Subject: Palletizing robot arm for our end-of-line cells

Hello,

We build packing lines and want our own floor-mounted palletizing robot arm, about 300 a year. It takes cases and whole layers, up to 1.2 x 0.8 m, from a conveyor and stacks them on pallets around it. The load always stays level and only ever turns about the vertical.

The arm must carry 250 kg, gripper included, at a reach of 3,255 mm from its turning axis. The tool face must rise to 1.9 m above the floor. We need at least 320° of swing, 80°/s on the main movements and 170°/s for turning the load. Cases must land within ±1 mm each time.

It bolts to our standard floor plate: eight M20 threads at (±352, ±250) and (±250, ±352) mm from the turning axis. Grippers mount to ISO 9409-1, six M10 on a 160 mm circle, and need 24 V, six signals and compressed air at the wrist. Our 400 V cabinet has servo drives of up to 16 A each. Its cables end in two size 24B plugs, which should go in at the rear of the base.

The halls are dusty, at 0 to 40 °C. Greasing must not need dismantling. Fitters move the arm with a fork truck, on forks 140 x 60 mm, so please stay below 1,600 kg. ISO 10218-1 applies, and solid end stops must catch the main movements at full speed and load.

The arm should cost us no more than €32,000 to make, without the cabinet. It will be built in a general machine works that can't grind gear teeth, and the budget won't carry steel dies for large parts.

Regards,
Head of Robotics Purchasing

**Design reasoning**

**What 250 kg at 3,255 mm means**

The payload weighs 2,450 N and tips the waist with 250 × 9.81 × 3.255 = 8.0 kN m. Three cases size the arm: holding the load at full reach, swinging it at full speed, and hitting an end stop.

I split the reach into 255 mm from waist to shoulder, 1,150 lower arm, 250 elbow offset, 1,350 forearm and 250 wrist offset. The shoulder stands 700 mm up. With the lower arm upright and the forearm 15° up, the tool face is at 700 + 1,150 + 250 + 349 − 275 = 2,174 mm.

**Where to spend a drive, and where not**

| Question | Chosen | Alternative | Why it loses |
|---|---|---|---|
| Level load | two passive rods | driven wrist pitch, holding 250 × 9.81 × 0.25 = 613 N m | a unit like the flange drive (24.5 kg) adds 324 N m at the elbow, and the arm pays for a fifth drive |
| Shoulder moment | gas balancer beside a 4,900 N m reducer | reducer alone | it would have to hold about 7,600 N m |
| Elbow drive | at the elbow | at the shoulder, through a crank and rod | saves 87 × 9.81 × 1.15 = 980 N m at the shoulder, which the balancer covers anyway, but adds a crank, a rod and pivots |
| Waist tipping | slewing ring, 704 mm race | the reducer's own bearings | their races are only about 300 mm across |

**Two rods that carry the level**

A bracket pivots on top of the lower arm and carries the elbow reducer. The rear rod keeps it level, and the front rod passes the level on to the wrist.

The rear crank is 500 mm long and set at 20°. The rod's lever is then 500 × sin 20° = 171 mm at both ends of the shoulder's range, 90° forward and 50° back. The payload pulls the rod with 250 × 9.81 × 1.85 / 0.171 = 26.5 kN; with the links I estimate 37 kN.

The front crank is 320 mm. Its worst lever is 99 mm, with the forearm 15° up, which gives 613 / 0.099 = 6.2 kN from the payload. The rod is cranked to pass the elbow reducer when the forearm hangs down.

**Torque, axis by axis**

| Axis | Needs | Reducer, rated / peak | Motor at full speed |
|---|---|---|---|
| Waist | ramps only | 3,140 / 7,840 N m | 95°/s, 2,740 rpm |
| Shoulder | about 2,700 N m held, after the balancer | 4,900 / 12,250 | 90°/s, 2,775 rpm |
| Elbow | about 4,300 N m held | 4,900 / 12,250 | 95°/s, 2,930 rpm |
| Flange | a 1.2 x 0.8 m load of 43 kg m² | 780 / 1,960 | 190°/s, 3,830 rpm |

Three axes use the same type of 5.5 kW, 16 A motor; the flange has 1.8 kW. Motor torque at low speed × ratio × 0.8 exceeds each reducer's rating.

With the arm level, the balancer's 45 kN acts at 109 mm from the shoulder axis and gives 4,900 N m. It pulls 410 mm to the side of the reducer's face, which would tilt the reducer with 18 kN m. A trunnion on the arm's far side therefore runs in a spherical roller bearing on the balancer's post.

The elbow has 600 N m to spare, or 45 kg at the wrist. Forearm and wrist housing are therefore aluminium. The lower arm is an iron box about 180 x 229 mm with 11 mm walls; 7,600 N m gives it under 15 MPa. A backward end stop loads it harder: an estimated 170 kN at 485 mm from the axis makes at most 82 kN m, or about 150 MPa, against a yield of 320.

**A hollow waist with unground gears**

The waist reducer is hollow, so that the cables rise on the axis. A 25-tooth pinion turns a 111-tooth centre gear, for 173:1 overall. The works can't grind flanks, so both gears run as hobbed and hardened, with 0.24 mm of backlash. At full reach this is 0.24 / 138.75 / 39 × 3,255 = 0.14 mm, to which the reducer adds its own lost motion.

**Stopping a moving arm**

- Waist: a steel dog hangs from the turret and meets a lug on the base. It swings first, so the turret gets its full ±180° and stops near ±182.6°. The dog is meant to bend: S355 of this thickness yields at 345 MPa, which gives 345 × 40 × 50² / 4 = 8.6 kN m. The estimated 6.4 kJ needs 0.74 rad of bend, after which the dog is renewed. A limit switch for each direction opens before the stop.
- Shoulder and elbow: urethane buffers, for an estimated 1.5 and 0.9 kJ. The forearm's striker measures 80 mm outward from the elbow. With 60 mm it would reach an estimated 160 MPa at its blend, against a yield of 165; the bending stress falls as that width grows, to about 160 × 60 / 80 = 120 MPa. It grows outward because the buffers leave no room at its flanks, and the weight hardly counts so near the elbow's axis.

**Pieces for 300 a year**

Sand moulds need only patterns, so the large pieces are castings, machined on their seats alone.

| Pieces | Material | Process | What it asks of the shape |
|---|---|---|---|
| Base, turret, lower arm, elbow bracket, rods, post, trunnion | ductile iron | sand casting, milling or boring | 1.2° draft, 4 mm stock on most seats, cored heavy places |
| Forearm, wrist housing | aluminium A356-T6 | sand casting, milling | the same, with 10 mm walls |
| Pivot shafts, pins, caps | 42CrMo4 | turning; large journals ground | plain steps |
| Waist gears | 16MnCr5 | hobbing, case-hardening | run-out for the hob |
| Wrist adapter, tool flange | C45 | turning, drilling | round outlines |
| Stop dog | S355 | sawing, drilling | plain bar |
| Covers, cable supports, shims | sheet steel | laser cutting, some bent | few bends |

Motors, reducers, slewing ring, bearings, seals, balancer, buffers and switches are bought.

**Cables through a turning waist**

The harness twists by 180° each way over 625 mm, between two clips on the waist axis, without a sleeve there. It climbs the rear rod, loops over the elbow in a conduit and runs inside the forearm. Two 6 mm air hoses, 24 V and six signals end at the wrist. The two 24B sockets sit on a plate at the rear of the base.

**Building and servicing it**

The base stands on trestles. Tube, waist reducer, centre gear and slewing ring go in from above; the turret is lowered on and screwed from below through the deck. Lower arm, bracket, rear rod, forearm and wrist follow, each built up on a bench, then the front rod. The balancer is fitted empty: its unloaded bearing centres the post before the post is screwed down. Harness and covers come last.

Every reducer and rod pivot has a grease nipple. The flange drive's sits in the rim of the wrist adapter, and the elbow drive's grease outlet leaves through the wall of the bracket; inside, each would lie behind a cover with six screws. Four nipples feed the slewing ring, one the trunnion's bearing, and one each of the balancer's eyes. The encoders' backup cell is changed from outside, and a two-pin gauge zeroes each axis.

**Check against the brief**

| Target | Verdict |
|---|---|
| 250 kg at 3,255 mm | met on holding torque, with the elbow at an estimated 88% of its rating; the tool face is then 675 mm above the floor |
| Level load | met by the two rods |
| Tool face at 1.9 m | met, 2,174 mm |
| 320° of swing | met, 360°, of which the stronger waist stop may take up to 40° |
| 80 and 170°/s | met, 90 and 190°/s at least; fully loaded at full reach, the waist needs about a second to get there, and lifting with the elbow at 80°/s takes 4,300 × 1.4 / 0.8 = 7.5 kW, which its 5.5 kW motor gives only in short moves, so its heating over a stacking cycle has yet to be worked out |
| ±1 mm | to be tested; the waist gears take 0.14 mm, and the 1 arcmin of lost motion that is usual for such a reducer takes another 0.95 mm of the 2 mm between the limits, so its limit has to be settled with the maker first |
| Floor plate, tool flange, two 24B plugs | met; the tool flange is 200 mm across, with the standard's hole pattern and 100 mm pilot |
| 400 V drives of 16 A | met at rated current, with nothing spare on three axes; their peaks of 88 / 35 × 16 = 40 A are to be checked against the cabinet |
| Gripper services | met |
| Dust, 0 to 40 °C | driven joints and rod pivots sealed; to be tested |
| Greasing without dismantling | met, every nipple and outlet is reached with all covers on |
| Forks 140 x 60 mm | met, pockets 164 x 74 mm |
| Below 1,600 kg | met, about 1,410 kg |
| ISO 10218-1, end stops | missed at the waist, whose stop is too weak as drawn; stops are fitted on all three main axes, and all three are to be tested once the waist's is changed; the rest of the standard, from the risk assessment to the cabinet's stop functions, isn't shown to be met and must be checked before release |
| €32,000 | not costed, and open until the castings and bought units are priced; served by passive levelling, shared motors and reducer size, sand castings and unground gears |

Weak spots that must go:

- At a full-speed waist stop the lug's root comes to an estimated 300 MPa, and iron of that thickness yields at about 300. The test must also show that the dog, bent by some 40°, still holds the lug, as their overlap then falls from about 40 mm to a few. The lug needs a bigger root and a higher top, worked out together in the room under the turret, as a higher lug is loaded harder. They may take some of the swing, but must leave the brief's 320°.
- The base wall at the fork pockets sees about ±100 MPa at each swing, against an assumed fatigue limit of 150. A crack could tip the robot, so the wall must be thickened and the limit measured on castings. The limit comes first, as it sets the thickness that the wall needs at the mouths of the pockets.

The model that follows doesn't have these two changes yet. I won't release it until both are in, the end stops of all three axes and the base wall are tested, and the rest of ISO 10218-1 is checked.

design.py (build123d, millimetres) builds the pieces and their assembly, and ends with product, the parts list, where each made piece names the folder of its shop programs. Its other words: bodies: what moves as one, the first standing still; joins: how the copies of a body hold; joints: a tree, each at 0 in the pose drawn; after: joints that move first; stops: copies that meet at the end of a range; loops: pins that close a linkage; couples: gears, screws, belts and cables; followers: pushed along until they touch; order: each copy with the way it comes from, and how far; show: about six seconds of the product at work; stands: false if it is held, hung or bolted down; mounted: what a wall, door or bench holds; pushed: stays until it is moved on; part_of: the larger machine; carries: the load of its use; yearly: how many are made in a year; spec: the ratings, loads, sizes and flows of such a product; drives: what moves each axis; tools: tool points with their payload; unit: two parts of one bought reducer or screw; harnesses: wires and cables with their ends, holds and runs, cut to length; tolerances: datums, sizes and fits that matter, by piece. Part 1 of 5:

FILE: design.py
"""Four-axis palletizing robot: 250 kg payload, 3,255 mm reach.

The robot faces -x, and its near side is -y. The rear rod keeps the elbow bracket level, the bracket carries the
J3 reducer, and the front rod passes the level on to the wrist. Each link is drawn in its own XY plane, +Z toward the near side.
"""
import math
from collections import namedtuple
from functools import cache

from build123d import *


# ---------------------------------------------------------------- axes
SHOULDER_AHEAD, SHOULDER_HEIGHT = 255, 700
ARM_LENGTH, ARM_LEAN = 1150, 24
ELBOW_AHEAD, ELBOW_ABOVE = 250, 250
FOREARM_LENGTH, FOREARM_DROOP = 1350, 2
FLANGE_AHEAD, FLANGE_BELOW = 250, 275
REAR_CRANK, REAR_CRANK_ANGLE = 500, 20
FRONT_CRANK, FRONT_CRANK_ANGLE = 320, 147
ARM_Y, FOREARM_Y, FRONT_ROD_Y, BALANCER_Y = 15, -195, -105, 300  # middle planes; the forearm swings past the lower arm
BALANCER_ABOVE, BALANCER_PIN = 110, (800, 18)  # its pins: over the J2 axis, and on the lower arm
WAIST_RANGE, SHOULDER_RANGE, ELBOW_RANGE, FLANGE_RANGE = (-180, 180), (-50, 90), (-120, 15), (-360, 360)

# ---------------------------------------------------------------- shop standards
DRAFT, STOCK, LEAD_IN = 1.2, 4, 0.8
PITCH = {3: 0.5, 4: 0.7, 5: 0.8, 6: 1, 8: 1.25, 10: 1.5, 12: 1.75, 16: 2, 20: 2.5}
CLEARANCE = {3: 3.4, 4: 4.5, 5: 5.5, 6: 6.6, 8: 9, 10: 11, 12: 13.5, 16: 17.5, 20: 22}
SCREW_HEAD = {3: (5.5, 2.5), 4: (7, 3), 5: (8.5, 4), 6: (10, 5), 8: (13, 6), 10: (16, 8), 12: (18, 10), 16: (24, 14), 20: (30, 17)}  # ISO 4762: head, key
SLIP, PILOT_SLIP, PRESS = 0.04, 0.1, 0.04  # what a sliding fit takes off a shaft and off a large pilot, and a press fit off a bearing's seat
DOWEL_D, DOWEL_LENGTH, POST_DOWEL_LENGTH, PULL_THREAD, DOWEL_OVER = 10, 24, 60, (6, 10), 0.015  # an m6 dowel is up to that much over size
DIAMOND_LAND, DIAMOND_WAIST, DIAMOND_UNDER, DOWEL_POSITION = 2.5, 8, 0.06, 0.04  # the head of a reducer's dowel, which floats 0.12 each way, and the zone for its hole, from the pilot
GAUGE_D, GAUGE_DEPTH = 8, 12  # each axis is zeroed with a two-pin gauge, which enters a hole in both of its links
SHIM, SQUEEZED = 2, 0.8  # shims are ground to suit the measured stack; rubber seals keep this share of their thickness

Motor = namedtuple("Motor", "side flange body cap cap_d pilot pcd m shaft shaft_length end_m key power encoder")
BIG_MOTOR = Motor(190, 20, 195, 65, (150, 110), 114.3, 200, 12, 35, 67, 12, (10, 8, 50), (40, 172, 26), (15, 225, 20))  # sockets: y, z, diameter
SMALL_MOTOR = Motor(130, 12, 125, 50, (92, 84), 110, 145, 8, 22, 50, 6, (6, 6, 32), (0, 105, 20), (0, 148, 20))
MOTOR_SHOULDER, MOTOR_PILOT_DEPTH = 8, 5

# Heights count from the carrier's face toward the motor. crank: radius, angle and diameter of the bore by which the grease leaves.
Reducer = namedtuple("Reducer", "flange_d barrel_d hub_d nose flange length case_pcd case_n case_m hub_pcd hub_n hub_m dowel_r sleeve motor_at ratio crank")
WAIST_REDUCER = Reducer(400, 345, 280, 9, (65, 100), 125, 374, 24, 12, 220, 12, 16, 85, 112, 215, 39, (82, -15, 22))
ARM_REDUCER = Reducer(325, 284, 230, 9, (60, 95), 135, 304, 16, 12, 184, 18, 16, 74, 50, 165, 185, (44, -90, 22))
WRIST_REDUCER = Reducer(215, 178, 120, 58, (100, 123), 133, 197, 16, 8, 76, 8, 12, 51, 35, 157, 121, (40, 67.5, 12))
GEAR_MODULE, PINION_TEETH, GEAR_TEETH, BACKLASH = 2.5, 25, 111, 0.12
GEAR_WIDTH, GEAR_WEB, GEAR_BORE, GEAR_PCD, GEAR_ABOVE = 25, 15, 110, 130, 148
PINION_FACE, PINION_NECK, PINION_HUB, PINION_HUB_D = 26, 20, 14, 70
SLEW_OD, SLEW_RACE, SLEW_ID, SLEW_HEIGHT, SLEW_STEP = 790, 704, 610, 50, 10
SLEW_OUTER_PCD, SLEW_OUTER_N, SLEW_INNER_PCD, SLEW_INNER_N = 752, 32, 654, 36
SLEW_COUNTERBORE, WAIST_SCREW_START = 17, 5  # the turret's two rings of screws begin at this angle, between the ribs of the base
RETAINER_D, RETAINER_T, RETAINER_PCD, RETAINER_N = 174, 18, 156, 8  # holds the J4 reducer's output seal
OUTBOARD_BORE, OUTBOARD_OD, OUTBOARD_WIDTH = 40, 80, 28  # BS2-2208-2RS
SPRING_TUBE_D, SPRING_TUBE, SPRING_ROD_D, SPRING_EYE_D, SPRING_EYE_WIDTH, SPRING_PIN_D = 120, (62, 470), 28, 68, 40, 40

# ---------------------------------------------------------------- passive pivots: two taper rollers back to back, a lip seal outside each
Bearing = namedtuple("Bearing", "bore od width inner outer angle apex seal_d seal_width rib")
LARGE = Bearing(50, 90, 21.75, 20, 17, 16, -128, 70, 10, 80)  # 30210
SMALL = Bearing(30, 55, 17, 17, 13, 16, -76.8, 40, 7, 48)  # 32006
Pivot = namedtuple("Pivot", "eye head_d pcd screws")  # eye: half the width of the part that holds the bearings
ELBOW_PIVOT, WRIST_PIVOT, ROD_PIVOT = Pivot(80, 136, 112, 8), Pivot(62, 122, 100, 6), Pivot(38, 112, 92, 4)
PRONG, FORK_GAP, PIVOT_HEAD, CAP_END = 42, 5, 10, 10
LINK_EYE, LINK_GAP, LINK_LUG, LINK_THREAD, LINK_COLLAR_D, LINK_COLLAR_T = 27, 4, 38, 40, 44, 10

# ---------------------------------------------------------------- base
DRUM_R, DRUM_TOP, DRUM_WALL, DRUM_SEAM, DRUM_BOTTOM = 395, 335, 12, 132, 12
FOOT_HALF, FOOT_TOP, ANCHOR_LONG, ANCHOR_SHORT = 386, 38, 352, 250
FORK_POCKET_Y, FORK_POCKET_Z, FORK_POCKET_CORNER = (200, 364), (42, 116), 6
FORK_MOUTH_X, FORK_MOUTH_CORNER = 136, 16  # the drum's wall keeps its full thickness up to each mouth, where the foot's load enters it
DECK_SEAT, DECK_UNDER = 255, 210
BOX_BACK, BOX_HALF, BOX_TOP, WINDOW_HALF, WINDOW_Z = 460, 192, 280, 160, (48, 248)
TUBE_OD, TUBE_ID, TUBE_FOOT, TUBE_SEAT, TUBE_LENGTH = 80, 70, 82, 30, 243
DECK_PAD, TRUNK_LOW, TRUNK_HIGH = 212, 100, 725  # the trunk twists on the J1 axis between two clips: 180 degrees in 625 mm
GUIDE_X, GUIDE_Z, GUIDE_SLOPE = 86, 66, 30  # the screw of a third clip, which turns the trunk up and keeps it off the floor

# ---------------------------------------------------------------- end stops
# J1: a dog hangs from the turret. A lug on the deck swings it to the end of its slot, 2.5 degrees past either end of the range.
# At full speed the dog then bends at 9 kN m and takes up the arm's 6.4 kJ
DOG_PIN, DOG_SECTION, DOG_HEAD, DOG_LENGTH, DOG_SWING = (240, ARM_Y, 600), (40, 50), 92, 308, 13
DOG_PIN_D, DOG_PIN_OVER, DOG_PIN_LENGTH, DOG_SLOT, DOG_WEB, DOG_COLLAR = 20, 0.03, 80, 42, 18, 425  # the pin is p6, tight in the H7 holes of both webs
DOG_LUG, DOG_LUG_FOOT, DOG_LUG_BLEND, DOG_RIB_UNDER = (60, 48), (64, 76), 14, 205  # the lug's flanks lean less than the swung dog, so that its top edge sets the stop
# A spring plunger and a limit switch face the dog's far flank above its pin, and a second pair below it. The plungers hold it upright with 4 N m,
# against 1.7 N m from the hardest start. At 181 degrees the dog has pushed one switch in by 1 mm and opened it, at the stop by 3 mm
Plunger = namedtuple("Plunger", "m pitch length pin_d proud stroke lever gap")  # lever: from the dog's pin; gap: from its flank
CENTRING, SWITCH = Plunger(24, 3, 52, 10, 12, 12, 30, 0), Plunger(18, 1, 60, 8, 8, 5, 80, 15.8)
PLUNGER_GUIDE, PLUNGER_COLLAR, SWITCH_SOCKET = 6, 3, 10
# J2: urethane buffers take 1.5 kJ in 18 mm, half their height, with about 170 kN. Forward, the arm's pad meets a block on the turret and stops at 95.6 degrees,
# with the rear rod still clear. Backward, two blocks on the arm meet the prongs of the pedestal and stop it at -52.6 degrees
Block = namedtuple("Block", "size height screw_at m gap")  # the height includes the steel foot; gap: at the end of the range
FRONT_BLOCK, REAR_BLOCK, BLOCK_FOOT = Block((80, 150), 30, 62, 10, 1), Block((40, 110), 42, 44, 8, 3), 6
STOP_BLOCK_AT, STOP_PLATE_T, STOP_PAD_T, STOP_SCREW = (-448, ARM_Y), 6, 12, (22, 62)
# J3: urethane buffers take 0.9 kJ in half their height, and stop the forearm at 21.3 and -126.3 degrees, with the front rod and the wrist still clear
STOP_R, STOP_ANGLE, STRIKER, STRIKER_END, STRIKER_TOP, BUFFER_D, BUFFER_LENGTH, BUFFER_GAP, BUFFER_Z = 221, -0.5, (80, 80), -135, 5, 70, 45, 2, 110
STRIKER_R, STRIKER_CORNER, STRIKER_BLEND, EAR_ROOT, EAR_TIP = 231, 14, 14, (120, 95), (290, 54)  # the striker reaches out past the buffers' middle, and is blended into an ear that flares toward the hub: radius and half width
STRIKER_POCKET_D, STRIKER_POCKET_DEPTH = 36, 72  # a pocket in its end cores it out
STOP_LUG_TIP, STOP_LUG_ROOT = 21, 51  # the thickness of a buffer's lug

# ---------------------------------------------------------------- turret
PLATE_R, PLATE_SEAT, PLATE_TOP, PLATE_PARTING, PLATE_UNDER, RIM_BOTTOM = 402, 470, 473, 456, 451, 424
HOOD_R, HOOD_WALL, HOOD_EDGE, HOOD_FLOOR, HOOD_TAIL = 180, 13, -345, -224, 150
ARM_SEAT = 125  # the J2 carrier's face, from the lower arm's middle
WAIST_MOTOR_ANGLE = 82.5
LIFT_POST, LIFT_EYE = (268, -232, 712), (-430, -262, 730)
POST_HALF, POST_CROWN_R, POST_DEPTH, POST_LEAN, POST_ROUND = 74, 40, 112, 7, 32  # half its foot's width, its round top, its foot's depth, and the lean and edges of its back
POST_FACE, POST_PARTING, POST_BOSS_R, POST_CORE_D, POST_PIN_SEAT, POST_PIN_COLLAR = 2, 10, 31, 32, 50, 6
POST_POCKET, POST_WEB, POST_BRIDGE = ((18, 66, 16), (0, 286, 13)), 22, (184, 56)  # in its back: its corners, the wall that it leaves, and the step behind the pins
POST_SCREW_X, POST_SCREW_Z, POST_DOWEL_AT, POST_COUNTERBORE = 28, (44, 86), (56, 62), 17
LOBE_UNDER, LOBE_RUN_OUT = 426, (101, 162)  # the rim swells out under the post, and runs back into its circle at these angles
KEY_HOLE_D, KEY_HOLE_ANGLE = 22, 97  # the way to the slewing ring's outer screws
PEDESTAL_TOE, PEDESTAL_HEEL, PEDESTAL_BLEND, PLATE_RIB = 137, 352, 12, 16  # the heel stands on the slewing ring's seat
PEDESTAL_CREST, PEDESTAL_FACE, PEDESTAL_CORNERS = 24, 86, ((52, 10), (-50, 5))  # the corners end the face that a rear block meets: place and radius

# ---------------------------------------------------------------- links: rows of x along, y0 to y1 across, z0 to z1 from far side to near side
ARM_ROWS = [(0, -120, 146, -90, 90), (130, -92, 158, -90, 90), (280, -73, 162, -90, 90), (470, -64, 165, -90, 90), (660, -60, 168, -90, 90),
            (850, -62, 170, -104, 104), (1010, -66, 172, -118, 118), (1090, -66, 124, -118, 118), (1170, -58, 72, -118, 118)]
ARM_WALL, ARM_HUB_R, ARM_HUB_FAR, HUB_WALL, CUP_R = 11, 155, -98, 30, 131
TRUNNION_D, TRUNNION_FLANGE, TRUNNION_PILOT, TRUNNION_PCD, TRUNNION_N = 306, 18, (268, 5), 288, 18
ARM_WINDOWS, ARM_STOPS = ((290, 40), (590, 40)), ((205, 167), (485, -67))
STOP_SEATS, STOP_RIB_AT, STOP_RIB_DEPTH = ((76, 148), (120, 166)), 33, 75  # two ribs stand behind each seat
HUB_RELIEF, HUB_RELIEF_HALF, HUB_RELIEF_WALL = -122, 46, 12  # a trough across the hub's back takes the rear rod at the forward stop
CUP_WELL_D = 152  # the cup's floor is cast lower inside the seat of the screws, and lets the face mill in
FORK_COLUMN_AT, FORK_COLUMN_R = (976, 70), 24  # a column in the fork's cross wall ties the prongs, and feeds the lower one in the mould
HEEL_POCKET_AT, HEEL_POCKET = (-138, 84), (46, 38)
ARM_SPARE_HOLES = [(300, 45), (405, 45), (820, 60), (840, -50), (765, -10), (300, -45)]
ARM_HEEL_HOLE, ARM_GAUGE_ANGLE = (-108, 131, -62), 180 / ARM_REDUCER.case_n
FOREARM_ROWS = [(-1350, -58, 60, -57, 57), (-1100, -62, 68, -57, 58), (-900, -54, 80, -57, 62), (-625, -42, 106, -57, 70),
                (-425, -60, 114, -57, 98), (-263, -95, 124, -57, 128), (-120, -138, 146, -57, 151), (0, -163, 163, -57, 158)]
FOREARM_WALL, FOREARM_HUB_R, FOREARM_HUB_NEAR, FOREARM_SEAT, FOREARM_TIP_R, RECESS_R = 10, 170, 163, -60, 66, 133
FOREARM_WINDOW, CABLE_IN, CABLE_OUT, FOREARM_CLIP = (-660, 30), (-268, 62, 128), (-960, 8, -60), (-1090, 20, -112)
SHELF_SEAT, GUARD_SEAT = 165, 137
ROD_EYE_R, ROD_FRONT, ROD_BACK, ROD_HALF, ROD_WALL, ROD_RIBS = 60, -4, -97, 35, 12, (190, 447, 703, 960)
ROD_CLIPS, CLIP_SEAT = ((290, -56), (860, -38)), -85
LINK_EYE_R, LINK_DEPTH, LINK_HALF, LINK_KINK = 42, 27, 18, (-250, 85)
HOUSING_R, HOUSING_NEAR, LEVER_HALF, LEVER_WALL, BRACKET_EYE_R, BRACKET_PARTING = 186, 97, 70, 15, 73, 57
SUPPORT_SEAT, SUPPORT_SCREWS, STAY_SCREWS = 73, ((176, 128), (226, 128), (276, 128)), ((358, 150), (358, 205))
WRIST_HALF, WRIST_WALL, WRIST_FRONT, WRIST_TOP, WRIST_SEAT, WRIST_FLOOR, WRIST_BORE = 100, 10, -358, 120, -100, -76, 174
WRIST_BEVEL, WRIST_LUG_ROOTS = ((-362, 20), (-276, 124)), [(-258, 104, 12), (-180, 92, 15)]
WRIST_WEB, ROD_TROUGH, ROD_TROUGH_Z = (-184, 106), ((-226, 129), (60, 42)), -67  # the top of the fork's front wall, and the front rod's way over the far wall
WRIST_CLIP, COVER_SCREW_Z, COVER_TOP_SCREW_Z, COVER_LUG = (-150, -42, -112), 70, 52, 5
FLANGE_D, FLANGE_DISC, FLANGE_HEIGHT, FLANGE_PCD, FLANGE_PILOT = 200, 16, 30, 160, 100  # rim, hole pattern and pilot of ISO 9409-1-160-6-M10
HUB_COVER_D, HUB_COVER_PCD, WINDOW, WINDOW_COVER, WINDOW_SCREWS = 300, 284, (126, 66), (170, 100), (146, 76)
GROMMET_HOLE, GROMMET_BORE = 40, 30
BASE_EARTH, ROD_EARTH, BRACKET_EARTH = (118, 30, DECK_PAD), (447, -44, -ROD_HALF), (312, 222, -LEVER_HALF)  # bare seats for the bonding leads

X, Y, Z = Vector(1, 0, 0), Vector(0, 1, 0), Vector(0, 0, 1)


def polar(r, angle, z=0):
    return Vector(r * math.cos(math.radians(angle)), r * math.sin(math.radians(angle)), z)


def ring(pcd, count, centre=(0, 0, 0), start=0):
    return [Vector(centre) + polar(pcd / 2, start + 360 * k / count) for k in range(count)]


def corners(size, centre=(0, 0, 0)):
    return [Vector(centre) + (i * size[0] / 2, j * size[1] / 2) for i, j in ((1, 1), (-1, 1), (-1, -1), (1, -1))]


# ---------------------------------------------------------------- places that follow from the sizes
ELBOW = Vector(-ELBOW_AHEAD, ELBOW_ABOVE)
REAR_PIN, FRONT_PIN = polar(REAR_CRANK, REAR_CRANK_ANGLE), polar(FRONT_CRANK, FRONT_CRANK_ANGLE)
WAIST_MOTOR = polar(GEAR_MODULE * (PINION_TEETH + GEAR_TEETH) / 2, WAIST_MOTOR_ANGLE, PLATE_SEAT)
SHOULDER = Plane((-SHOULDER_AHEAD, ARM_Y, SHOULDER_HEIGHT), X, -Y)
BRACKET_SEAT = ARM_Y - FOREARM_Y + FOREARM_SEAT - ARM_REDUCER.flange[1]
BRACKET_LUG = ARM_Y - FRONT_ROD_Y - LINK_EYE - LINK_GAP
WRIST_LUG = FOREARM_Y - FRONT_ROD_Y - LINK_EYE - LINK_GAP
SPRING_BOSS = ARM_Y - BALANCER_Y + SPRING_EYE_WIDTH / 2 + 1
POST = Plane((-SHOULDER_AHEAD, BALANCER_Y + SPRING_EYE_WIDTH / 2 + 1, PLATE_SEAT + SHIM), -X, Y)
POST_AXIS = SHOULDER_HEIGHT - POST.origin.Z
POST_HEIGHT = POST_AXIS + BALANCER_ABOVE
WAIST_GAUGE_ANGLE = 4.5 * 360 / SLEW_OUTER_N  # between two screws of the slewing ring
TRUNNION_LENGTH = BALANCER_Y - ARM_Y + ARM_HUB_FAR + OUTBOARD_WIDTH / 2


# ================================================================ sketches and features that many pieces share
def belt(circles):
    """The outline drawn taut round circles (x, y, r), counter-clockwise; a negative r makes a hollow corner."""
    spans = []
    for (x0, y0, r0), (x1, y1, r1) in zip(circles, circles[1:] + circles[:1]):
        turn = math.atan2(y1 - y0, x1 - x0) - math.acos((r0 - r1) / math.hypot(x1 - x0, y1 - y0))
        out = polar(1, math.degrees(turn))
        spans.append((Vector(x0, y0) + out * r0, Vector(x1, y1) + out * r1))
    with BuildSketch() as sketch:
        with BuildLine():
            for (start, end), (following, _) in zip(spans, spans[1:] + spans[:1]):
                Line(start, end)
                TangentArc(end, following, tangent=end - start)
        make_face()
    return sketch.sketch


def rounded(points, radius):
    """A polygon, counter-clockwise, with round corners; a third number gives a corner its own radius."""
    with BuildSketch() as sketch:
        Polygon(*[p[:2] for p in points], align=None)
        for p in points:
            if r := (p[2] if len(p) > 2 else radius):
                fillet(sketch.vertices().sort_by_distance((p[0], p[1], 0))[0], r)
    return sketch.sketch


def oblong(centre, size, radius):
    return rounded([(p.X, p.Y) for p in corners(size, centre)], radius)


def disc(centre, r):
    with BuildSketch() as sketch:
        with Locations(tuple(centre)[:2]):
            Circle(r)
    return sketch.sketch


def prism(sketch, z0, z1, plane=Plane.XY):
    with BuildPart() as body:
        extrude(plane.offset(z0) * sketch, amount=z1 - z0, dir=plane.z_dir)
    return body.part


def slab(sketch, z0, z1, parting, edge=0):
    """A cast plate that has the sketch's size at the parting, draft away from it, and rounded edges."""
    widest, halves = min(max(parting, z0), z1), []
    for height, side in ((z1 - widest, 1), (widest - z0, -1)):
        if height:
            with BuildPart() as half:
                extrude(sketch, amount=height, taper=DRAFT)
                if edge:
                    fillet(half.faces().sort_by(Axis.Z)[-1].edges(), edge)
                if side < 0:
                    mirror(about=Plane.XY, mode=Mode.REPLACE)
            halves.append(Pos(0, 0, widest) * half.part)
    with BuildPart() as body:
        add(halves)
    return body.part


def boss(centre, r, z0, z1, parting, edge=0):
    return slab(disc(centre, r), z0, z1, parting, edge)


def taper(lower, z0, upper, z1):
    with BuildPart() as body:
        loft([Plane.XY.offset(z0) * lower.face(), Plane.XY.offset(z1) * upper.face()], ruled=True)
    return body.part


def turned(profile, centre=(0, 0)):
    """A profile of (radius, z) points revolved about an upright axis."""
    with BuildPart() as body:
        with BuildSketch(Plane.XZ):
            Polygon(*profile, align=None)
        revolve(axis=Axis.Z)
    return Pos(*tuple(centre)[:2]) * body.part


def row_at(rows, x):
    """The section at x, on smooth curves through the rows that never overshoot them."""
    rates = [[(v - u) / (b[0] - a[0]) for u, v in zip(a, b)] for a, b in zip(rows, rows[1:])]
    slopes = [rates[0], *([2 * p * q / (p + q) if p * q > 0 else 0 for p, q in zip(a, b)] for a, b in zip(rates, rates[1:])), rates[-1]]
    k = max(i for i in range(len(rows) - 1) if rows[i][0] <= x)
    h = rows[k + 1][0] - rows[k][0]
    t = (x - rows[k][0]) / h
    return [(1 + 2 * t) * (1 - t) ** 2 * a + t * (1 - t) ** 2 * h * p + t * t * (3 - 2 * t) * b + t * t * (t - 1) * h * q
            for a, b, p, q in zip(rows[k], rows[k + 1], slopes[k], slopes[k + 1])]


def beam(rows, x0, x1, corner, wall=0, count=17):
    """A box beam lofted through the rows, drafted from z = 0; with a wall, the room inside it."""
    lean, sections = math.tan(math.radians(DRAFT + 0.5)), []
    for k in range(count):
        x, y0, y1, z0, z1 = row_at(rows, x0 + (x1 - x0) * k / (count - 1))
        y0, y1, z0, z1 = y0 + wall, y1 - wall, z0 + wall, z1 - wall
        shape = rounded([(y1, 0, 0), (y1 - lean * z1, z1), (y0 + lean * z1, z1), (y0, 0, 0), (y0 - lean * z0, z0), (y1 + lean * z0, z0)], corner)
        sections.append(Plane.YZ.offset(x) * shape.face())
    with BuildPart() as body:
        loft(sections)
    return body.part


# A machined feature. "way" points out of the metal, toward the tool. The spots of seats and flats lie on their floors, those of holes at their mouths.
Cut = namedtuple("Cut", "kind way spots d depth cored fit island pitch drill twin point", defaults=(0, False, 0, 0, 0, 0, 140))


def points(spots):
    return [Vector(p) for p in spots] if isinstance(spots, list) else [Vector(spots)]


def seat(way, spots, d, depth=STOCK + 2, cored=0, island=0):
    return Cut("seat", way, points(spots), d, depth, cored, island=island)


def bore(way, spots, d, depth, cored=0, twin=0):
    """An H7 seat with a lead-in; "twin" is how far beyond its floor a like seat ends, which runs in line with it."""
    return Cut("seat", way, points(spots), d, depth, cored, fit=True, twin=twin)


def flat(way, spots, size, depth=STOCK + 2):
    return Cut("flat", way, points(spots), size, depth)


def drilled(way, spots, d, depth):
    return Cut("drilled", way, points(spots), d, depth)


def tapped(way, spots, m, depth, pitch=0, drill=0):
    pitch = pitch or PITCH[m]
    return Cut("tapped", way, points(spots), m, depth, pitch=pitch, drill=drill or depth + 3 * pitch)


def reamed(way, spots, d, depth):
    return Cut("reamed", way, points(spots), d, depth, drill=depth + 2)


def facing(way, origin=(0, 0, 0)):
    return Plane(origin, Y if abs(way.X) > 0.9 else X - way * way.X, way)


def core_drill(cut):
    return round(cut.d - {"drilled": 0, "reamed": 0.2, "tapped": cut.pitch}[cut.kind], 1)


def cutter(cut):
    """The room that a feature takes, along +Z."""
    if cut.kind == "flat":
        return prism(oblong((0, 0), cut.d, 10), 0, cut.depth)
    r, point = cut.d / 2, math.tan(math.radians(90 - cut.point / 2))
    if cut.kind == "seat":
        mouth = [(r, cut.depth - LEAD_IN), (r + LEAD_IN, cut.depth)] if cut.fit else [(r, cut.depth)]
        return turned([(cut.island / 2, 0), (r, 0), *mouth, (cut.island / 2, cut.depth)])
    if cut.kind == "drilled":
        return turned([(0, 0), (0, -cut.depth - r * point), (r, -cut.depth), (r, 0)])
    core = core_drill(cut) / 2
    return turned([(0, 0), (0, -cut.drill - core * point), (core, -cut.drill), (core, -cut.depth), (r, -cut.depth), (r, 0)])


def machine(cuts):
    """Takes the features out of the part that is being built."""
    rooms = [facing(cut.way, spot).location * room for cut in cuts for room in [cutter(cut)] for spot in cut.spots]
    if rooms:
        add(rooms, mode=Mode.SUBTRACT)


def eye_cuts(centre, half, bearing, face_d):
    """Both faces of an eye, and a seat from each for a bearing and its seal."""
    depth, at = bearing.seal_width + 1 + bearing.width, Vector(centre)
    cuts = []
    for way in (Z, -Z):
        cuts += [seat(way, at + way * half, face_d, cored=bearing.rib - 4), bore(way, at + way * (half - depth), bearing.od - PRESS, depth, cored=bearing.rib - 4)]
    return cuts


def nipple_cuts(nipples, room_d):
    """Grease ways (centre, radius, angle) into a round room: in an eye, the one between its two bearings."""
    return [cut for centre, r, angle in nipples for way, spot in [(polar(1, angle), Vector(centre) + polar(r, angle))]
            for cut in (tapped(way, spot, 6, 7), drilled(way, spot, 3, r - room_d / 2 + 2))]


def gauge_cut(r, angle, z, plane=Plane.XY):
    spot, centre = on(plane, [polar(r, angle, z), Z * z])
    return Cut("reamed", (spot - centre) / r, [spot], GAUGE_D, GAUGE_DEPTH, drill=GAUGE_DEPTH + 0.1, point=118)


def crank_spot(unit, z):
    return polar(*unit.crank[:2], z)


def fork_cuts(plane, pivot, face_d):
    """The outer faces of a fork, the bores of its two prongs, and the threads for the shaft's head."""
    outer, cuts = pivot.eye + PRONG, []
    for way in (plane.z_dir, -plane.z_dir):
        cuts += [seat(way, plane.origin + way * outer, face_d, 9, cored=LARGE.seal_d - 14),
                 bore(way, plane.origin + way * pivot.eye, LARGE.seal_d, PRONG, cored=LARGE.seal_d - 14, twin=pivot.eye + outer)]
    return cuts + [tapped(plane.z_dir, on(plane, ring(pivot.pcd, pivot.screws, (0, 0, outer), 15)), 8, 18)]


def gate_cut(spot, way, floor, top, width=60):
    """The small flat that is left where the gate is milled off a round wall."""
    return flat(Z if top > floor else -Z, Vector(*spot, floor) + way * 13.5, (30, width) if way.X else (width, 30), abs(top - floor))


def on(plane, spots):
    return [plane.from_local_coords(p) for p in points(spots)]


def window_cuts(centre, z):
    return [flat(-Z, (*centre, z), (WINDOW_COVER[0] + 14, WINDOW_COVER[1] + 14)), tapped(-Z, corners(WINDOW_SCREWS, (*centre, z)), 6, 18)]


def carrier_cuts(centre, z, far, well=0):
    """A hub for an arm reducer's carrier: pilot, dowel and screw holes, and behind them the cup for the screws' heads."""
    unit, at = ARM_REDUCER, Vector(centre)
    return [bore(Z, at + Z * z, unit.hub_d, 5),
            drilled(Z, ring(unit.hub_pcd, unit.hub_n, at + Z * z), CLEARANCE[unit.hub_m], HUB_WALL + STOCK + 1),
            reamed(Z, at + polar(unit.dowel_r, 180 / unit.hub_n, z), DOWEL_D, DOWEL_LENGTH / 2),
            seat(-Z, at + Z * far, HUB_COVER_D + 10, cored=2 * CUP_R - 4),
            seat(-Z, at + Z * (z - HUB_WALL), unit.hub_pcd + 30, cored=well, island=0 if well else unit.hub_pcd - 32)]


# A piece of sheet metal: its base face, and flaps bent from edges of the base. A flap's hinge runs counter-clockwise along the base;
# in its own sketch x runs along the hinge and y on from the end of the bend. A positive angle folds toward +Z.
Sheet = namedtuple("Sheet", "t outline holes flaps cuts", defaults=((), (), ()))
Flap = namedtuple("Flap", "start end angle radius outline holes", defaults=((),))
WINDOW_CORNER = 2


def pierced(outline, holes):
    """A face less its holes: (x, y, diameter), or (x, y, width, height)."""
    with BuildSketch() as sketch:
        add(outline)
        for x, y, *size in holes:
            with Locations((x, y)):
                if len(size) == 1:
                    Circle(size[0] / 2, mode=Mode.SUBTRACT)
                else:
                    RectangleRounded(*size, WINDOW_CORNER, mode=Mode.SUBTRACT)
    return sketch.sketch


def folded(sheet):
    with BuildPart() as part:
        extrude(pierced(sheet.outline, sheet.holes), amount=sheet.t)
        for flap in sheet.flaps:
            start, end = Vector(flap.start), Vector(flap.end)
            along, up = (end - start).normalized(), flap.angle > 0
            hinge = Axis(start + Z * (sheet.t + flap.radius if up else -flap.radius), -along if up else along)
            revolve(Face(Wire.make_polygon([start, end, end + Z * sheet.t, start + Z * sheet.t])), hinge, abs(flap.angle))
            add(prism(pierced(flap.outline, flap.holes), -sheet.t, 0, Plane(start, along, -Z)).rotate(hinge, abs(flap.angle)))
        machine(sheet.cuts)
    return part.part


def tab(width, length, radius=5):
    return rounded([(0, 0, 0), (width, 0, 0), (width, length), (0, length)], radius)


# ================================================================ castings: each has its outer form with machining stock, the rooms that cores leave, and its machined features
def casting(form, rooms, cuts=()):
    with BuildPart() as part:
        add(form)
        for room in rooms:
            add(room, mode=Mode.SUBTRACT)
        machine(cuts)
    return part.part


# ---------------------------------------------------------------- base
ANCHORS = corners((2 * ANCHOR_LONG, 2 * ANCHOR_SHORT)) + corners((2 * ANCHOR_SHORT, 2 * ANCHOR_LONG))
PANEL = Plane((BOX_BACK, 0, sum(WINDOW_Z) / 2), Y, X)  # the connector plate
PANEL_SCREWS = [(u, v) for v in (114, -114) for u in (-150, 0, 150)] + [(-172, 0), (172, 0)]
DRUM_HOLES = [polar(1, angle) for angle in (177, 182, 272)]  # threads for cable guards
TRUNK_SCREWS = [(55, -66, PLATE_SEAT), (85, -66, PLATE_SEAT)]
DECK_SCREWS = [(x, -y, DECK_PAD) for x, y, _ in TRUNK_SCREWS]
WAIST_OUTLET = crank_spot(WAIST_REDUCER, DECK_PAD)


def slew_screws(z):
    return ring(SLEW_INNER_PCD, SLEW_INNER_N, (0, 0, z), WAIST_SCREW_START)


def waist_case_screws(z):
    return ring(WAIST_REDUCER.case_pcd, WAIST_REDUCER.case_n, (0, 0, z), WAIST_SCREW_START)


@cache
def base_form():
    flare = (DRUM_TOP - DRUM_BOTTOM) * math.tan(math.radians(DRAFT))
    seam_r, top = DRUM_R + flare * (DRUM_TOP - DRUM_SEAM) / (DRUM_TOP - DRUM_BOTTOM), DRUM_TOP + 7
    foot = rounded([(FOOT_HALF, 150), (FOOT_HALF, 282), (282, FOOT_HALF), (150, FOOT_HALF), (150, 340), (340, 150)], 20)
    pad = rounded([(FOOT_HALF - 4, 215), (FOOT_HALF - 4, 280), (280, FOOT_HALF - 4), (215, FOOT_HALF - 4), (215, 335), (335, 215)], 16)
    with BuildPart() as lug:  # for the stop dog
        add(taper(oblong(-Vector(DOG_PIN), DOG_LUG_FOOT, 6), DECK_SEAT, oblong(-Vector(DOG_PIN), DOG_LUG, 6), DRUM_TOP))
        fillet(lug.faces().sort_by(Axis.Z)[-1].edges(), 2)
    with BuildPart() as form:
        add(turned([(0, DRUM_BOTTOM), (DRUM_R + flare + 3, DRUM_BOTTOM), (seam_r + 3, DRUM_SEAM - 3), (seam_r, DRUM_SEAM), (DRUM_R - 0.2, top),
                    (346, top), (343, 302), (184, DECK_SEAT + 9), (0, DECK_SEAT + 9)]))
        with PolarLocations(0, 4):
            add(slab(foot, DRUM_BOTTOM, FOOT_TOP, DRUM_BOTTOM, 5))
            add(slab(pad, -STOCK, DRUM_BOTTOM, DRUM_BOTTOM))
        add(slab(rounded([(300, -BOX_HALF), (BOX_BACK + 10, -BOX_HALF), (BOX_BACK + 10, BOX_HALF), (300, BOX_HALF)], 14), DRUM_BOTTOM, BOX_TOP, DRUM_BOTTOM, 5))
        add(prism(oblong((BOX_BACK + STOCK + 20, 0), (40, 3 * BOX_HALF), 0), 0, DRUM_TOP), mode=Mode.SUBTRACT)
        for y in (-BOX_HALF + 22, BOX_HALF - 22):  # gussets over the connector box
            add(taper(oblong((396, y), (100, 16), 5), BOX_TOP - 2, oblong((358, y), (22, 12), 4), DRUM_TOP - 6))
        add(lug.part)
        fillet(form.edges(Select.NEW), DOG_LUG_BLEND)
    return form.part


@cache
def base_rooms():
    inner, (y0, y1), (z0, z1) = DRUM_R - DRUM_WALL, FORK_POCKET_Y, FORK_POCKET_Z
    with BuildPart() as pocket:  # for a lift truck's fork
        bulge = disc((0, 0), inner + 5) & oblong((0, y1), (400, 100), 0)  # between its mouths it follows the drum's wall
        add(prism(oblong((0, (y0 + y1) / 2), (800, y1 - y0), 0) + bulge, z0, z1))
        fillet(pocket.edges().filter_by(Plane.XY).filter_by(Axis.Y, reverse=True), FORK_POCKET_CORNER)
        for side in (1, -1):
            mouth = oblong((side * (400 + FORK_MOUTH_X) / 2, (z0 + z1) / 2), (400 - FORK_MOUTH_X, z1 - z0), FORK_MOUTH_CORNER)
            add(prism(mouth, -20, 20, Plane.XZ.offset(-y1)))
    with BuildPart() as room:
        add(turned([(0, -40), (inner + 5, -40), (inner + 7, DRUM_BOTTOM), (inner + 1, 280), (inner - 6, 286), (340, 286), (186, 252), (146, DECK_UNDER),
                    (TUBE_ID / 2 + 8, DECK_UNDER), (TUBE_ID / 2, DECK_UNDER + 5), (TUBE_ID / 2, DECK_SEAT), (TUBE_ID / 2 - 2, DECK_SEAT + 50), (0, DECK_SEAT + 50)]))
        for side in (1, -1):
            add(prism(oblong((side * (y0 + y1 + 30) / 2, (z0 + z1) / 2), (y1 - y0 + 50, z1 - z0 + 20), 14), -420, 420, Plane.YZ), mode=Mode.SUBTRACT)
        with PolarLocations(0, 6, 30):  # ribs under the deck
            add(prism(rounded([(130, DECK_UNDER + 2), (400, 190), (400, 300), (130, 300)], 0), -5, 5, Plane.XZ), mode=Mode.SUBTRACT)
        add(prism(oblong((-DOG_PIN[0], 0), (18, 290), 0), DOG_RIB_UNDER, 300), mode=Mode.SUBTRACT)  # and one under the lug
        add(boss(Vector(DOG_PIN) + X * 8, 42, DECK_SEAT - 10, DRUM_TOP - 15, 0))  # the stop dog comes out downward
        add(prism(oblong((0, PANEL.origin.Z), (2 * WINDOW_HALF, WINDOW_Z[1] - WINDOW_Z[0]), 16), 330, BOX_BACK + 40, Plane.YZ))
    return [room.part, pocket.part, Rot(0, 0, 180) * pocket.part]


BASE_CUTS = [
    flat(-Z, corners((ANCHOR_LONG + ANCHOR_SHORT, ANCHOR_LONG + ANCHOR_SHORT)), (190, 190)),
    gate_cut((0, DRUM_R + 10), Y, 80, DRUM_BOTTOM - 1, 100),
    drilled(-Z, ANCHORS, CLEARANCE[20], FOOT_TOP + 1),
    seat(Z, (0, 0, DRUM_TOP), SLEW_OD + 8, 9, island=SLEW_RACE + 1.8),
    tapped(Z, ring(SLEW_OUTER_PCD, SLEW_OUTER_N, (0, 0, DRUM_TOP)), 20, 34, drill=40),
    seat(Z, (0, 0, DECK_SEAT + 5), WAIST_REDUCER.barrel_d + 12, cored=TUBE_ID - 4),
    bore(Z, (0, 0, DECK_SEAT), WAIST_REDUCER.hub_d, 5, cored=TUBE_ID - 4),
    bore(Z, (0, 0, DECK_SEAT - TUBE_SEAT), TUBE_FOOT, TUBE_SEAT, cored=TUBE_ID - 4),
    tapped(Z, ring(WAIST_REDUCER.hub_pcd, WAIST_REDUCER.hub_n, (0, 0, DECK_SEAT)), 16, 30, drill=34),  # blind, as they lie in the grease
    reamed(Z, polar(WAIST_REDUCER.dowel_r, 180 / WAIST_REDUCER.hub_n, DECK_SEAT), DOWEL_D, DOWEL_LENGTH / 2),
    drilled(Z, slew_screws(302), 25, 25),  # the turret's screws go in from below through these
    drilled(Z, waist_case_screws(DECK_SEAT + 13), 20, 28),
    seat(-Z, WAIST_OUTLET, 24),
    seat(-Z, Vector(BASE_EARTH) + X * 12, 44),
    tapped(-Z, WAIST_OUTLET, 14, 14, pitch=1.5, drill=DECK_SEAT - DECK_PAD + 1),
    flat(-Z, (70, 52, DECK_PAD), (68, 62)),
    tapped(-Z, [*DECK_SCREWS, BASE_EARTH], 6, 14),
    gauge_cut(DRUM_R + 0.5, WAIST_GAUGE_ANGLE, DRUM_TOP - 16),
    flat(X, PANEL.origin, (2 * BOX_HALF + 8, BOX_TOP)),
    tapped(X, on(PANEL, PANEL_SCREWS), 6, 16),
    *[tapped(way, way * (DRUM_R + 6) + Z * (DRUM_SEAM + 16), 10, 19) for way in DRUM_HOLES],
]


def make_base():
    return casting(base_form(), base_rooms(), BASE_CUTS)


# ---------------------------------------------------------------- turret
SHOULDER_DRIVE = SHOULDER.offset(ARM_SEAT)
ROD_FOOT = Plane(SHOULDER.from_local_coords(REAR_PIN), X, Y)  # this pin goes in from the far side
RING_SEAT, CASE_SEAT = DRUM_TOP + SLEW_HEIGHT + SLEW_STEP, DECK_SEAT + WAIST_REDUCER.flange[1] + SHIM
LOBE_FRONT, LOBE_BACK, TONGUE_TIP = POST.origin.X - POST_HALF - 1, POST.origin.Y + POST_DEPTH + 2, STOP_BLOCK_AT[0] - 47
KEY_HOLE = polar(SLEW_OUTER_PCD / 2, KEY_HOLE_ANGLE, PLATE_SEAT)
POST_SCREWS = [Vector(side * POST_SCREW_X, 0, z) for z in POST_SCREW_Z for side in (1, -1)]  # they go in from below, outside the drum
POST_DOWELS = [Vector(side * POST_DOWEL_AT[0], 0, POST_DOWEL_AT[1]) for side in (1, -1)]  # for pull dowels; finish-reamed through both pieces once the post is aligned
# Grease goes into each reducer on the motor's side, and out beyond the carrier
WAIST_INLET, ARM_INLET = (-95, -35, PLATE_SEAT), (0, 110, ARM_REDUCER.motor_at)
SHOULDER_CLIP, PEDESTAL_CLIP = (186, -240, PLATE_SEAT), (272, ARM_Y + PEDESTAL_FACE, 660)
FRONT_SEAT = Plane((*STOP_BLOCK_AT, SHOULDER_HEIGHT - ARM_STOPS[0][1] - STOP_PLATE_T - STOP_PAD_T - FRONT_BLOCK.gap - FRONT_BLOCK.height), X, Z)
REAR_SEAT = Plane(ARM_STOPS[1], -Z, -Y)
REAR_ANVIL = Plane(SHOULDER.location * Rot(0, 0, 90 + SHOULDER_RANGE[0]) * REAR_SEAT.offset(REAR_BLOCK.height + REAR_BLOCK.gap).location)
PEDESTAL_HORNS = [(p.X, p.Z, r) for end, r in PEDESTAL_CORNERS for p in on(REAR_ANVIL, (0, end, r))]
PEDESTAL_TOP = sum(PEDESTAL_HORNS[0][1:])
DOG_WALL = Vector(DOG_PIN) + X * (DOG_SLOT / 2 + DOG_WEB)
CHEEK_SCREWS = [(x, HOOD_FLOOR, z) for x, z in ((-170, 505), (-50, 505), (-50, 562))]  # they close the threads for the user's cable guides


def under_post(spots, depth):
    """Places of the post's foot, at that depth in the underside of the turret's lobe."""
    return [Vector(p.X, p.Y, LOBE_UNDER + depth) for p in on(POST, spots)]


def block_screws(block, z=0):
    return [(0, side * block.screw_at, z) for side in (1, -1)]


def beside_dog(unit, y):
    """The places of a pair of plungers, above and below the dog's pin."""
    return [Vector(DOG_PIN) + (0, y, side * unit.lever) for side in (1, -1)]


def hood_outline(inset):
    r, x, z = HOOD_R - inset, -SHOULDER_AHEAD, PLATE_TOP + (10 if inset else -8)
    return belt([(x - r + 4, z, 10), (HOOD_TAIL - 10 - 2 * inset, z, 10), (x + 95, SHOULDER_HEIGHT - 12, r - 32), (x, SHOULDER_HEIGHT, r)])


def upright(outline, y0, y1, top, edge, leans=(-DRAFT, DRAFT)):
    """A wall on the plate. Its two faces stand at y0 and y1 at the top, and lean from there to the parting."""
    feet = [y + (top + 1 - PLATE_PARTING) * math.tan(math.radians(lean)) for y, lean in zip((y0, y1), leans)]
    with BuildPart() as wall:
        add(prism(outline, -500, 500, Plane.XZ))
        add(prism(rounded([(feet[0], PLATE_PARTING), (feet[1], PLATE_PARTING), (y1, top + 1), (y0, top + 1)], 0), -500, 500, Plane.YZ), mode=Mode.INTERSECT)
        sides = wall.faces().sort_by(Axis.Y)
        fillet([e for face in (sides[0], sides[-1]) for e in face.edges() if e.center().Z > PLATE_PARTING + 0.1], edge)
    return wall.part


def dog_slot(z, wall=0):
    """The room in which the stop dog swings, at that height."""
    swing = math.radians(DOG_SWING)
    return oblong(DOG_PIN, (DOG_SLOT + 2 * wall, 2 * (DOG_PIN[2] - z) * math.tan(swing) + DOG_SECTION[1] / math.cos(swing) + 3 * wall), 1.5 + wall / 2)


@cache
def turret_form():
    cheek = SHOULDER_DRIVE.offset(ARM_REDUCER.flange[1]).origin.Y + 3
    case_seat, ring_seat = CASE_SEAT - STOCK, RING_SEAT - STOCK
    (horn_x, horn_z, horn_r), (post_x, post_y, post_z) = PEDESTAL_HORNS[0], LIFT_POST
    pedestal = belt([(PEDESTAL_TOE + 10, PLATE_TOP - 8, 10), (PEDESTAL_HEEL - 10, PLATE_TOP - 8, 10), (horn_x + PEDESTAL_CREST, horn_z, horn_r), *PEDESTAL_HORNS])
    with BuildPart() as form:
        add(turned([(0, 440), (160, 440), (167, case_seat), (203, case_seat), (207, PLATE_UNDER - 6), (214, PLATE_UNDER), (298, PLATE_UNDER), (305, PLATE_UNDER - 6),
                    (309, ring_seat), (345, ring_seat), (349, PLATE_UNDER - 6), (355, PLATE_UNDER), (PLATE_R - 16, PLATE_UNDER), (PLATE_R - 11, RIM_BOTTOM),
                    (PLATE_R - 1, RIM_BOTTOM), (PLATE_R, PLATE_PARTING), (PLATE_R - 0.5, PLATE_TOP - 4), (PLATE_R - 4, PLATE_TOP), (0, PLATE_TOP)]))
        prong = upright(pedestal, ARM_Y + ROD_PIVOT.eye + 3, ARM_Y + ROD_PIVOT.eye + PRONG + 2, PEDESTAL_TOP, 4, (1.8, DRAFT))  # thickest under its riser
        add([prong, prong.mirror(Plane.XZ.offset(-ARM_Y))])
        top = form.faces().filter_by(Plane.XY).sort_by(SortBy.AREA)[-1]
        fillet([edge for root in top.inner_wires() for edge in root.edges()], PEDESTAL_BLEND)
        for side in (1, -1):  # two webs tie the prongs, and carry the stop dog
            add(prism(oblong(Vector(DOG_PIN) + X * side * (DOG_SLOT + DOG_WEB) / 2, (DOG_WEB, 140), 0), PLATE_PARTING, DOG_PIN[2] + DOG_HEAD + 4))
        add(slab(dog_slot(DOG_COLLAR, DOG_WEB), DOG_COLLAR, PLATE_PARTING, PLATE_PARTING, 3))
        for y in (ARM_Y - 88, ARM_Y + 88):  # ribs between the two seats: under the prongs, and all round
            add(slab(oblong((240, y), (148, 22), 5), RING_SEAT + 3, PLATE_PARTING, PLATE_PARTING, 3))
        for angle in range(45, 316, 30):
            add(Rot(0, 0, angle) * slab(oblong((256, 0), (124, PLATE_RIB), 5), RING_SEAT + 3, PLATE_PARTING, PLATE_PARTING, 3))
        apron = [(-448, -360), (HOOD_TAIL + 14, -360), (HOOD_TAIL + 14, -300), (-250, -60), (-385, -60), (-448, -186)]  # under the cheek
        add(slab(rounded(apron, 14), PLATE_UNDER - 12, PLATE_TOP, PLATE_PARTING, 4))
        rear, front = [polar(PLATE_R - 3, angle) for angle in LOBE_RUN_OUT]
        lobe = [(front.X, front.Y), (LOBE_FRONT, front.Y), (rear.X, 300), (rear.X, rear.Y), (POST.origin.X + POST_HALF - 16, LOBE_BACK, 80), (LOBE_FRONT + 3, LOBE_BACK, POST_ROUND)]
        add(slab(rounded(lobe, 14), LOBE_UNDER, PLATE_TOP, PLATE_PARTING, 4))
        tongue = [(TONGUE_TIP + x, ARM_Y + y) for x, y in ((0, 82), (0, -82), (180, -135), (180, 135))]  # ties the J2 buffer to the slewing ring's seat
        add(slab(rounded(tongue, 14), RIM_BOTTOM + 2, PLATE_TOP, PLATE_PARTING, 4))
        add(slab(oblong(STOP_BLOCK_AT, [side + 4 for side in FRONT_BLOCK.size], 10), PLATE_TOP - 4, FRONT_SEAT.origin.Z + STOCK, PLATE_PARTING))
        add(upright(hood_outline(0), HOOD_EDGE, cheek, SHOULDER_HEIGHT + HOOD_R, 5))
        add(taper(oblong((post_x, post_y), (76, 48), 14), PLATE_TOP - 6, oblong((post_x, post_y), (44, 36), 12), post_z + STOCK))
        add(Rot(0, 0, WAIST_MOTOR_ANGLE) * slab(oblong((202, 0), (44, 104), 16), case_seat + 17, PLATE_PARTING, PLATE_PARTING, 4))  # keeps the grease round the pinion
        add(Rot(0, 0, -40) * slab(oblong((PLATE_R + 9, 0), (28, 50), 6), RIM_BOTTOM - 12, PLATE_TOP - 5, PLATE_PARTING, 3))  # rim lug
    return form.part

@cache
def turret_rooms():
    drive, centre = SHOULDER_DRIVE, (-SHOULDER_AHEAD, SHOULDER_HEIGHT)
    floor = -drive.offset(ARM_REDUCER.motor_at + STOCK).origin.Y
    with BuildPart() as hood:
        add(prism(hood_outline(HOOD_WALL), -HOOD_FLOOR, -HOOD_EDGE + 30, Plane.XZ))
        add(prism(disc(centre, HOOD_R - HOOD_WALL + 2), 200, floor, Plane.XZ), mode=Mode.SUBTRACT)
        for x in (-SHOULDER_AHEAD, 20):  # ribs
            add(prism(oblong((x, 560), (14, 400), 0), 200, floor - 4, Plane.XZ), mode=Mode.SUBTRACT)
    gear_room = prism(disc((0, 0), ARM_REDUCER.barrel_d / 2 - 5), ARM_REDUCER.flange[1] - 30, ARM_REDUCER.length + 1, drive)
    with BuildPart() as slot:
        add(taper(dog_slot(DOG_COLLAR), DOG_COLLAR, dog_slot(PLATE_TOP + 70), PLATE_TOP + 70))
        add(slab(dog_slot(DOG_COLLAR), DOG_COLLAR - 25, DOG_COLLAR, DOG_COLLAR))
    return [hood.part, gear_room, slot.part, prism(disc((0, 0), LARGE.seal_d / 2 - 5), -110, 110, ROD_FOOT), boss((0, 0), 38, 400, 510, PLATE_PARTING)]


def motor_cuts(plane, motor, seal_d, seal_depth, hole, wall):
    """A motor's seat: pilot, lip seal, the hole for its gear, and four threads."""
    way, at = plane.z_dir, plane.origin
    return [bore(way, at - way * MOTOR_PILOT_DEPTH, motor.pilot, MOTOR_PILOT_DEPTH),
            bore(way, at - way * seal_depth, seal_d, seal_depth - MOTOR_PILOT_DEPTH),
            seat(way, at - way * wall, hole, wall - seal_depth),
            tapped(way, on(plane, ring(motor.pcd, 4, start=45)), motor.m, 18, drill=21)]


def case_cuts(plane, face_d, stock):
    """The seat of an arm reducer's case."""
    unit, way = ARM_REDUCER, -plane.z_dir
    face, floor = plane.offset(unit.flange[1]).origin, plane.offset(unit.length + 1).origin
    return [seat(way, face, face_d, stock, cored=unit.barrel_d - 14), bore(way, floor, unit.barrel_d, unit.length + 1 - unit.flange[1], cored=unit.barrel_d - 16)]


SHOULDER_MOTOR = SHOULDER_DRIVE.offset(ARM_REDUCER.motor_at)
TURRET_CUTS = [
    seat(-Z, (0, 0, RING_SEAT), SLEW_RACE - 4, island=SLEW_ID - 2),
    seat(-Z, (0, 0, CASE_SEAT), WAIST_REDUCER.flange_d + 14, 2 * STOCK, cored=330),
    bore(-Z, (0, 0, DECK_SEAT + WAIST_REDUCER.length + 3), WAIST_REDUCER.barrel_d, WAIST_REDUCER.length + 3 - WAIST_REDUCER.flange[1] - SHIM, cored=326),
    flat(Z, (WAIST_MOTOR.X - 17, 92, PLATE_SEAT), (228, 350)),
    flat(Z, POST.origin + Y * (POST_DEPTH / 2 + 3) - Z * SHIM, (2 * POST_HALF + 16, POST_DEPTH + 24)),
    bore(Z, (0, 0, PLATE_SEAT - 14), 100, 14, cored=72),
    seat(Z, (0, 0, 438), TUBE_OD + 4, 18, cored=72),
    *motor_cuts(Plane(WAIST_MOTOR), BIG_MOTOR, 90, 20, 76, 76),
    seat(Z, WAIST_MOTOR - Z * 88, 24, 12),
    tapped(-Z, waist_case_screws(CASE_SEAT), 12, 21, drill=24),
    tapped(-Z, slew_screws(RING_SEAT), 16, 31, drill=35),
    seat(Z, KEY_HOLE, 30),
    drilled(Z, KEY_HOLE, KEY_HOLE_D, 30),
    seat(-Z, under_post(POST_SCREWS, POST_COUNTERBORE), 26, POST_COUNTERBORE + 1),
    drilled(-Z, under_post(POST_SCREWS, POST_COUNTERBORE), CLEARANCE[16], PLATE_TOP - LOBE_UNDER - POST_COUNTERBORE),
    reamed(-Z, under_post(POST_DOWELS, 0), DOWEL_D, PLATE_TOP - LOBE_UNDER),
    tapped(Z, WAIST_INLET, 10, 10, pitch=1, drill=32),
    tapped(Z, TRUNK_SCREWS, 6, 14),
    flat(Z, Vector(SHOULDER_CLIP) - X * 4, (46, 30)),
    tapped(Z, SHOULDER_CLIP, 6, 12),
    flat(Z, FRONT_SEAT.origin, tuple(side + 10 for side in FRONT_BLOCK.size)),
    tapped(Z, on(FRONT_SEAT, block_screws(FRONT_BLOCK)), FRONT_BLOCK.m, 22),
    seat(Z, LIFT_POST, 64),
    tapped(Z, LIFT_POST, 16, 31),
    *case_cuts(SHOULDER_DRIVE, ARM_REDUCER.flange_d + 5, 14),
    seat(-Y, SHOULDER_MOTOR.origin, ARM_REDUCER.flange_d + 1),
    *motor_cuts(SHOULDER_MOTOR, BIG_MOTOR, 72, 20, 56, 31),
    drilled(-Y, on(SHOULDER_MOTOR, ring(ARM_REDUCER.case_pcd, ARM_REDUCER.case_n)), CLEARANCE[12], 71),
    tapped(-Y, on(SHOULDER_DRIVE, ARM_INLET), 10, 10, pitch=1, drill=31),
    tapped(-Y, CHEEK_SCREWS, 10, 19, drill=30),
    *fork_cuts(ROD_FOOT, ROD_PIVOT, ROD_PIVOT.head_d + 26),
    seat(-X, LIFT_EYE, 40, 8),
    tapped(-X, LIFT_EYE, 16, 30, drill=34),
    flat(Y, Vector(PEDESTAL_CLIP) + X * 20, (76, 30)),
    tapped(Y, PEDESTAL_CLIP, 6, 12),
    reamed(X, DOG_WALL, DOG_PIN_D, DOG_PIN_LENGTH),
    seat(Y, beside_dog(SWITCH, PEDESTAL_FACE), 36),
    tapped(Y, beside_dog(SWITCH, PEDESTAL_FACE), SWITCH.m, PRONG, pitch=SWITCH.pitch),
    tapped(Y, beside_dog(CENTRING, PEDESTAL_FACE + STOCK + 1), CENTRING.m, CENTRING.length, pitch=CENTRING.pitch),
    gauge_cut(PLATE_R, WAIST_GAUGE_ANGLE, (PLATE_UNDER + PLATE_TOP) / 2),
    gauge_cut(HOOD_R, 90 + ARM_GAUGE_ANGLE, ARM_REDUCER.flange[1] + 16, SHOULDER_DRIVE),
]


def make_turret():
    return casting(turret_form(), turret_rooms(), TURRET_CUTS)


# ---------------------------------------------------------------- balancer post
SPRING_PIN_SEAT = 50


def spring_pin_cuts(way, at, face_d=104):
    floor = Vector(at) - way * SPRING_PIN_SEAT
    return [seat(way, at, face_d), bore(way, floor, SPRING_PIN_D, SPRING_PIN_SEAT), tapped(way, floor, 12, 30, drill=33)]


@cache
def post_form():
    """A cheek that tapers on three sides from the turret's rim to a round crown over the balancer's pin."""
    foot, crown, lean = -STOCK - 1, Vector(0, POST_HEIGHT), math.radians(POST_LEAN)
    toe = Vector(POST_HALF, foot) - crown
    flank = crown + polar(POST_CROWN_R, math.degrees(math.atan2(toe.Y, toe.X) + math.acos(POST_CROWN_R / toe.length)))
    with BuildSketch() as outline:
        with BuildLine():
            Polyline((-flank.X, flank.Y), (-POST_HALF, foot), (POST_HALF, foot), flank)
            ThreePointArc(flank, crown + Y * POST_CROWN_R, (-flank.X, flank.Y))
        make_face()
    (x, y, r), tip = POST_POCKET
    with BuildPart() as pocket:
        add(slab(belt([(-x, y, r), (x, y, r), tip]), POST_WEB, POST_DEPTH, POST_DEPTH, 8))
        add(slab(oblong(crown, (2 * POST_HALF, 2 * (POST_HEIGHT - POST_BRIDGE[0])), 10), POST_PARTING, POST_BRIDGE[1], POST_PARTING, 8), mode=Mode.SUBTRACT)
    with BuildPart() as form:
        add(slab(outline.sketch, POST_FACE, POST_DEPTH + STOCK, POST_PARTING))
        split(bisect_by=Plane((0, 0, POST_DEPTH), X, (0, math.sin(lean), math.cos(lean))), keep=Keep.BOTTOM)
        for end, radius in ((-1, POST_ROUND), (0, 5)):
            fillet(form.faces().sort_by(Axis.Z)[end].edges().sort_by(Axis.Y)[1:], radius)
        add([boss((0, y), POST_BOSS_R, -STOCK, POST_PARTING, POST_PARTING, 2) for y in (POST_AXIS, POST_HEIGHT)])
        add(pocket.part, mode=Mode.SUBTRACT)
    return form.part


@cache
def post_rooms():
    return [boss((0, y), POST_CORE_D / 2, -40, POST_PIN_SEAT - STOCK, POST_PARTING, 4) for y in (POST_AXIS, POST_HEIGHT)]


POST_CUTS = [
    flat(-Y, (0, 0, POST_DEPTH / 2), (2 * POST_HALF + 20, POST_DEPTH + 30), 2 * STOCK + 3),
    tapped(-Y, POST_SCREWS, 16, 32),
    reamed(-Y, POST_DOWELS, DOWEL_D, 20),
    *spring_pin_cuts(-Z, (0, POST_HEIGHT, 0), 2 * POST_BOSS_R + 8),
    seat(-Z, (0, POST_AXIS, 0), 2 * POST_BOSS_R + 8),
    bore(-Z, (0, POST_AXIS, POST_PIN_SEAT), OUTBOARD_BORE, POST_PIN_SEAT),
]


def make_balancer_post():
    return casting(post_form(), post_rooms(), POST_CUTS)


# ---------------------------------------------------------------- lower arm
ARM_WINDOW_Z = ARM_ROWS[0][3] - 3
ARM_OUTLET = Vector(0, 3 - ARM_HUB_R, ARM_SEAT - HUB_WALL / 2)
REAR_BLOCK_SEATS = [Plane(REAR_SEAT.location * Pos(side * (ROD_PIVOT.eye + PRONG - REAR_BLOCK.size[0] / 2), 0)) for side in (1, -1)]
PAD_SEAT, STOP_SCREWS = facing(Y, ARM_STOPS[0]), corners([2 * v for v in STOP_SCREW])[1::2]


@cache
def arm_form():
    fork = ELBOW_PIVOT.eye + PRONG + STOCK
    with BuildPart() as form:
        add(beam(ARM_ROWS, ARM_ROWS[0][0], ARM_ROWS[-1][0], 14, count=21))
        add(boss((0, 0), ARM_HUB_R, ARM_HUB_FAR - STOCK, ARM_SEAT + 5 + STOCK, 0, 3))
        add(slab(belt([(-136, 106, 16), (-136, 0, 16), (-20, 126, 16)]), -86, 86, 0, 8))  # heel
        add(boss((ARM_LENGTH, 0), 80, -fork, fork, 0, 5))
        add(turned([(0, -80), (0, SPRING_BOSS - STOCK), (38, SPRING_BOSS - STOCK), (53, -136), (72, -106), (73, -80)], BALANCER_PIN))
        for centre in ARM_WINDOWS:
            add(slab(oblong(centre, (WINDOW_COVER[0] + 6, WINDOW_COVER[1] + 6), 16), ARM_WINDOW_Z - STOCK, -84, 0))
        for (x, y), (length, width) in zip(ARM_STOPS, STOP_SEATS):
            add(slab(oblong((x, y - math.copysign(5, y)), (length, 18), 5), -width / 2, width / 2, 0, 2))
    return form.part
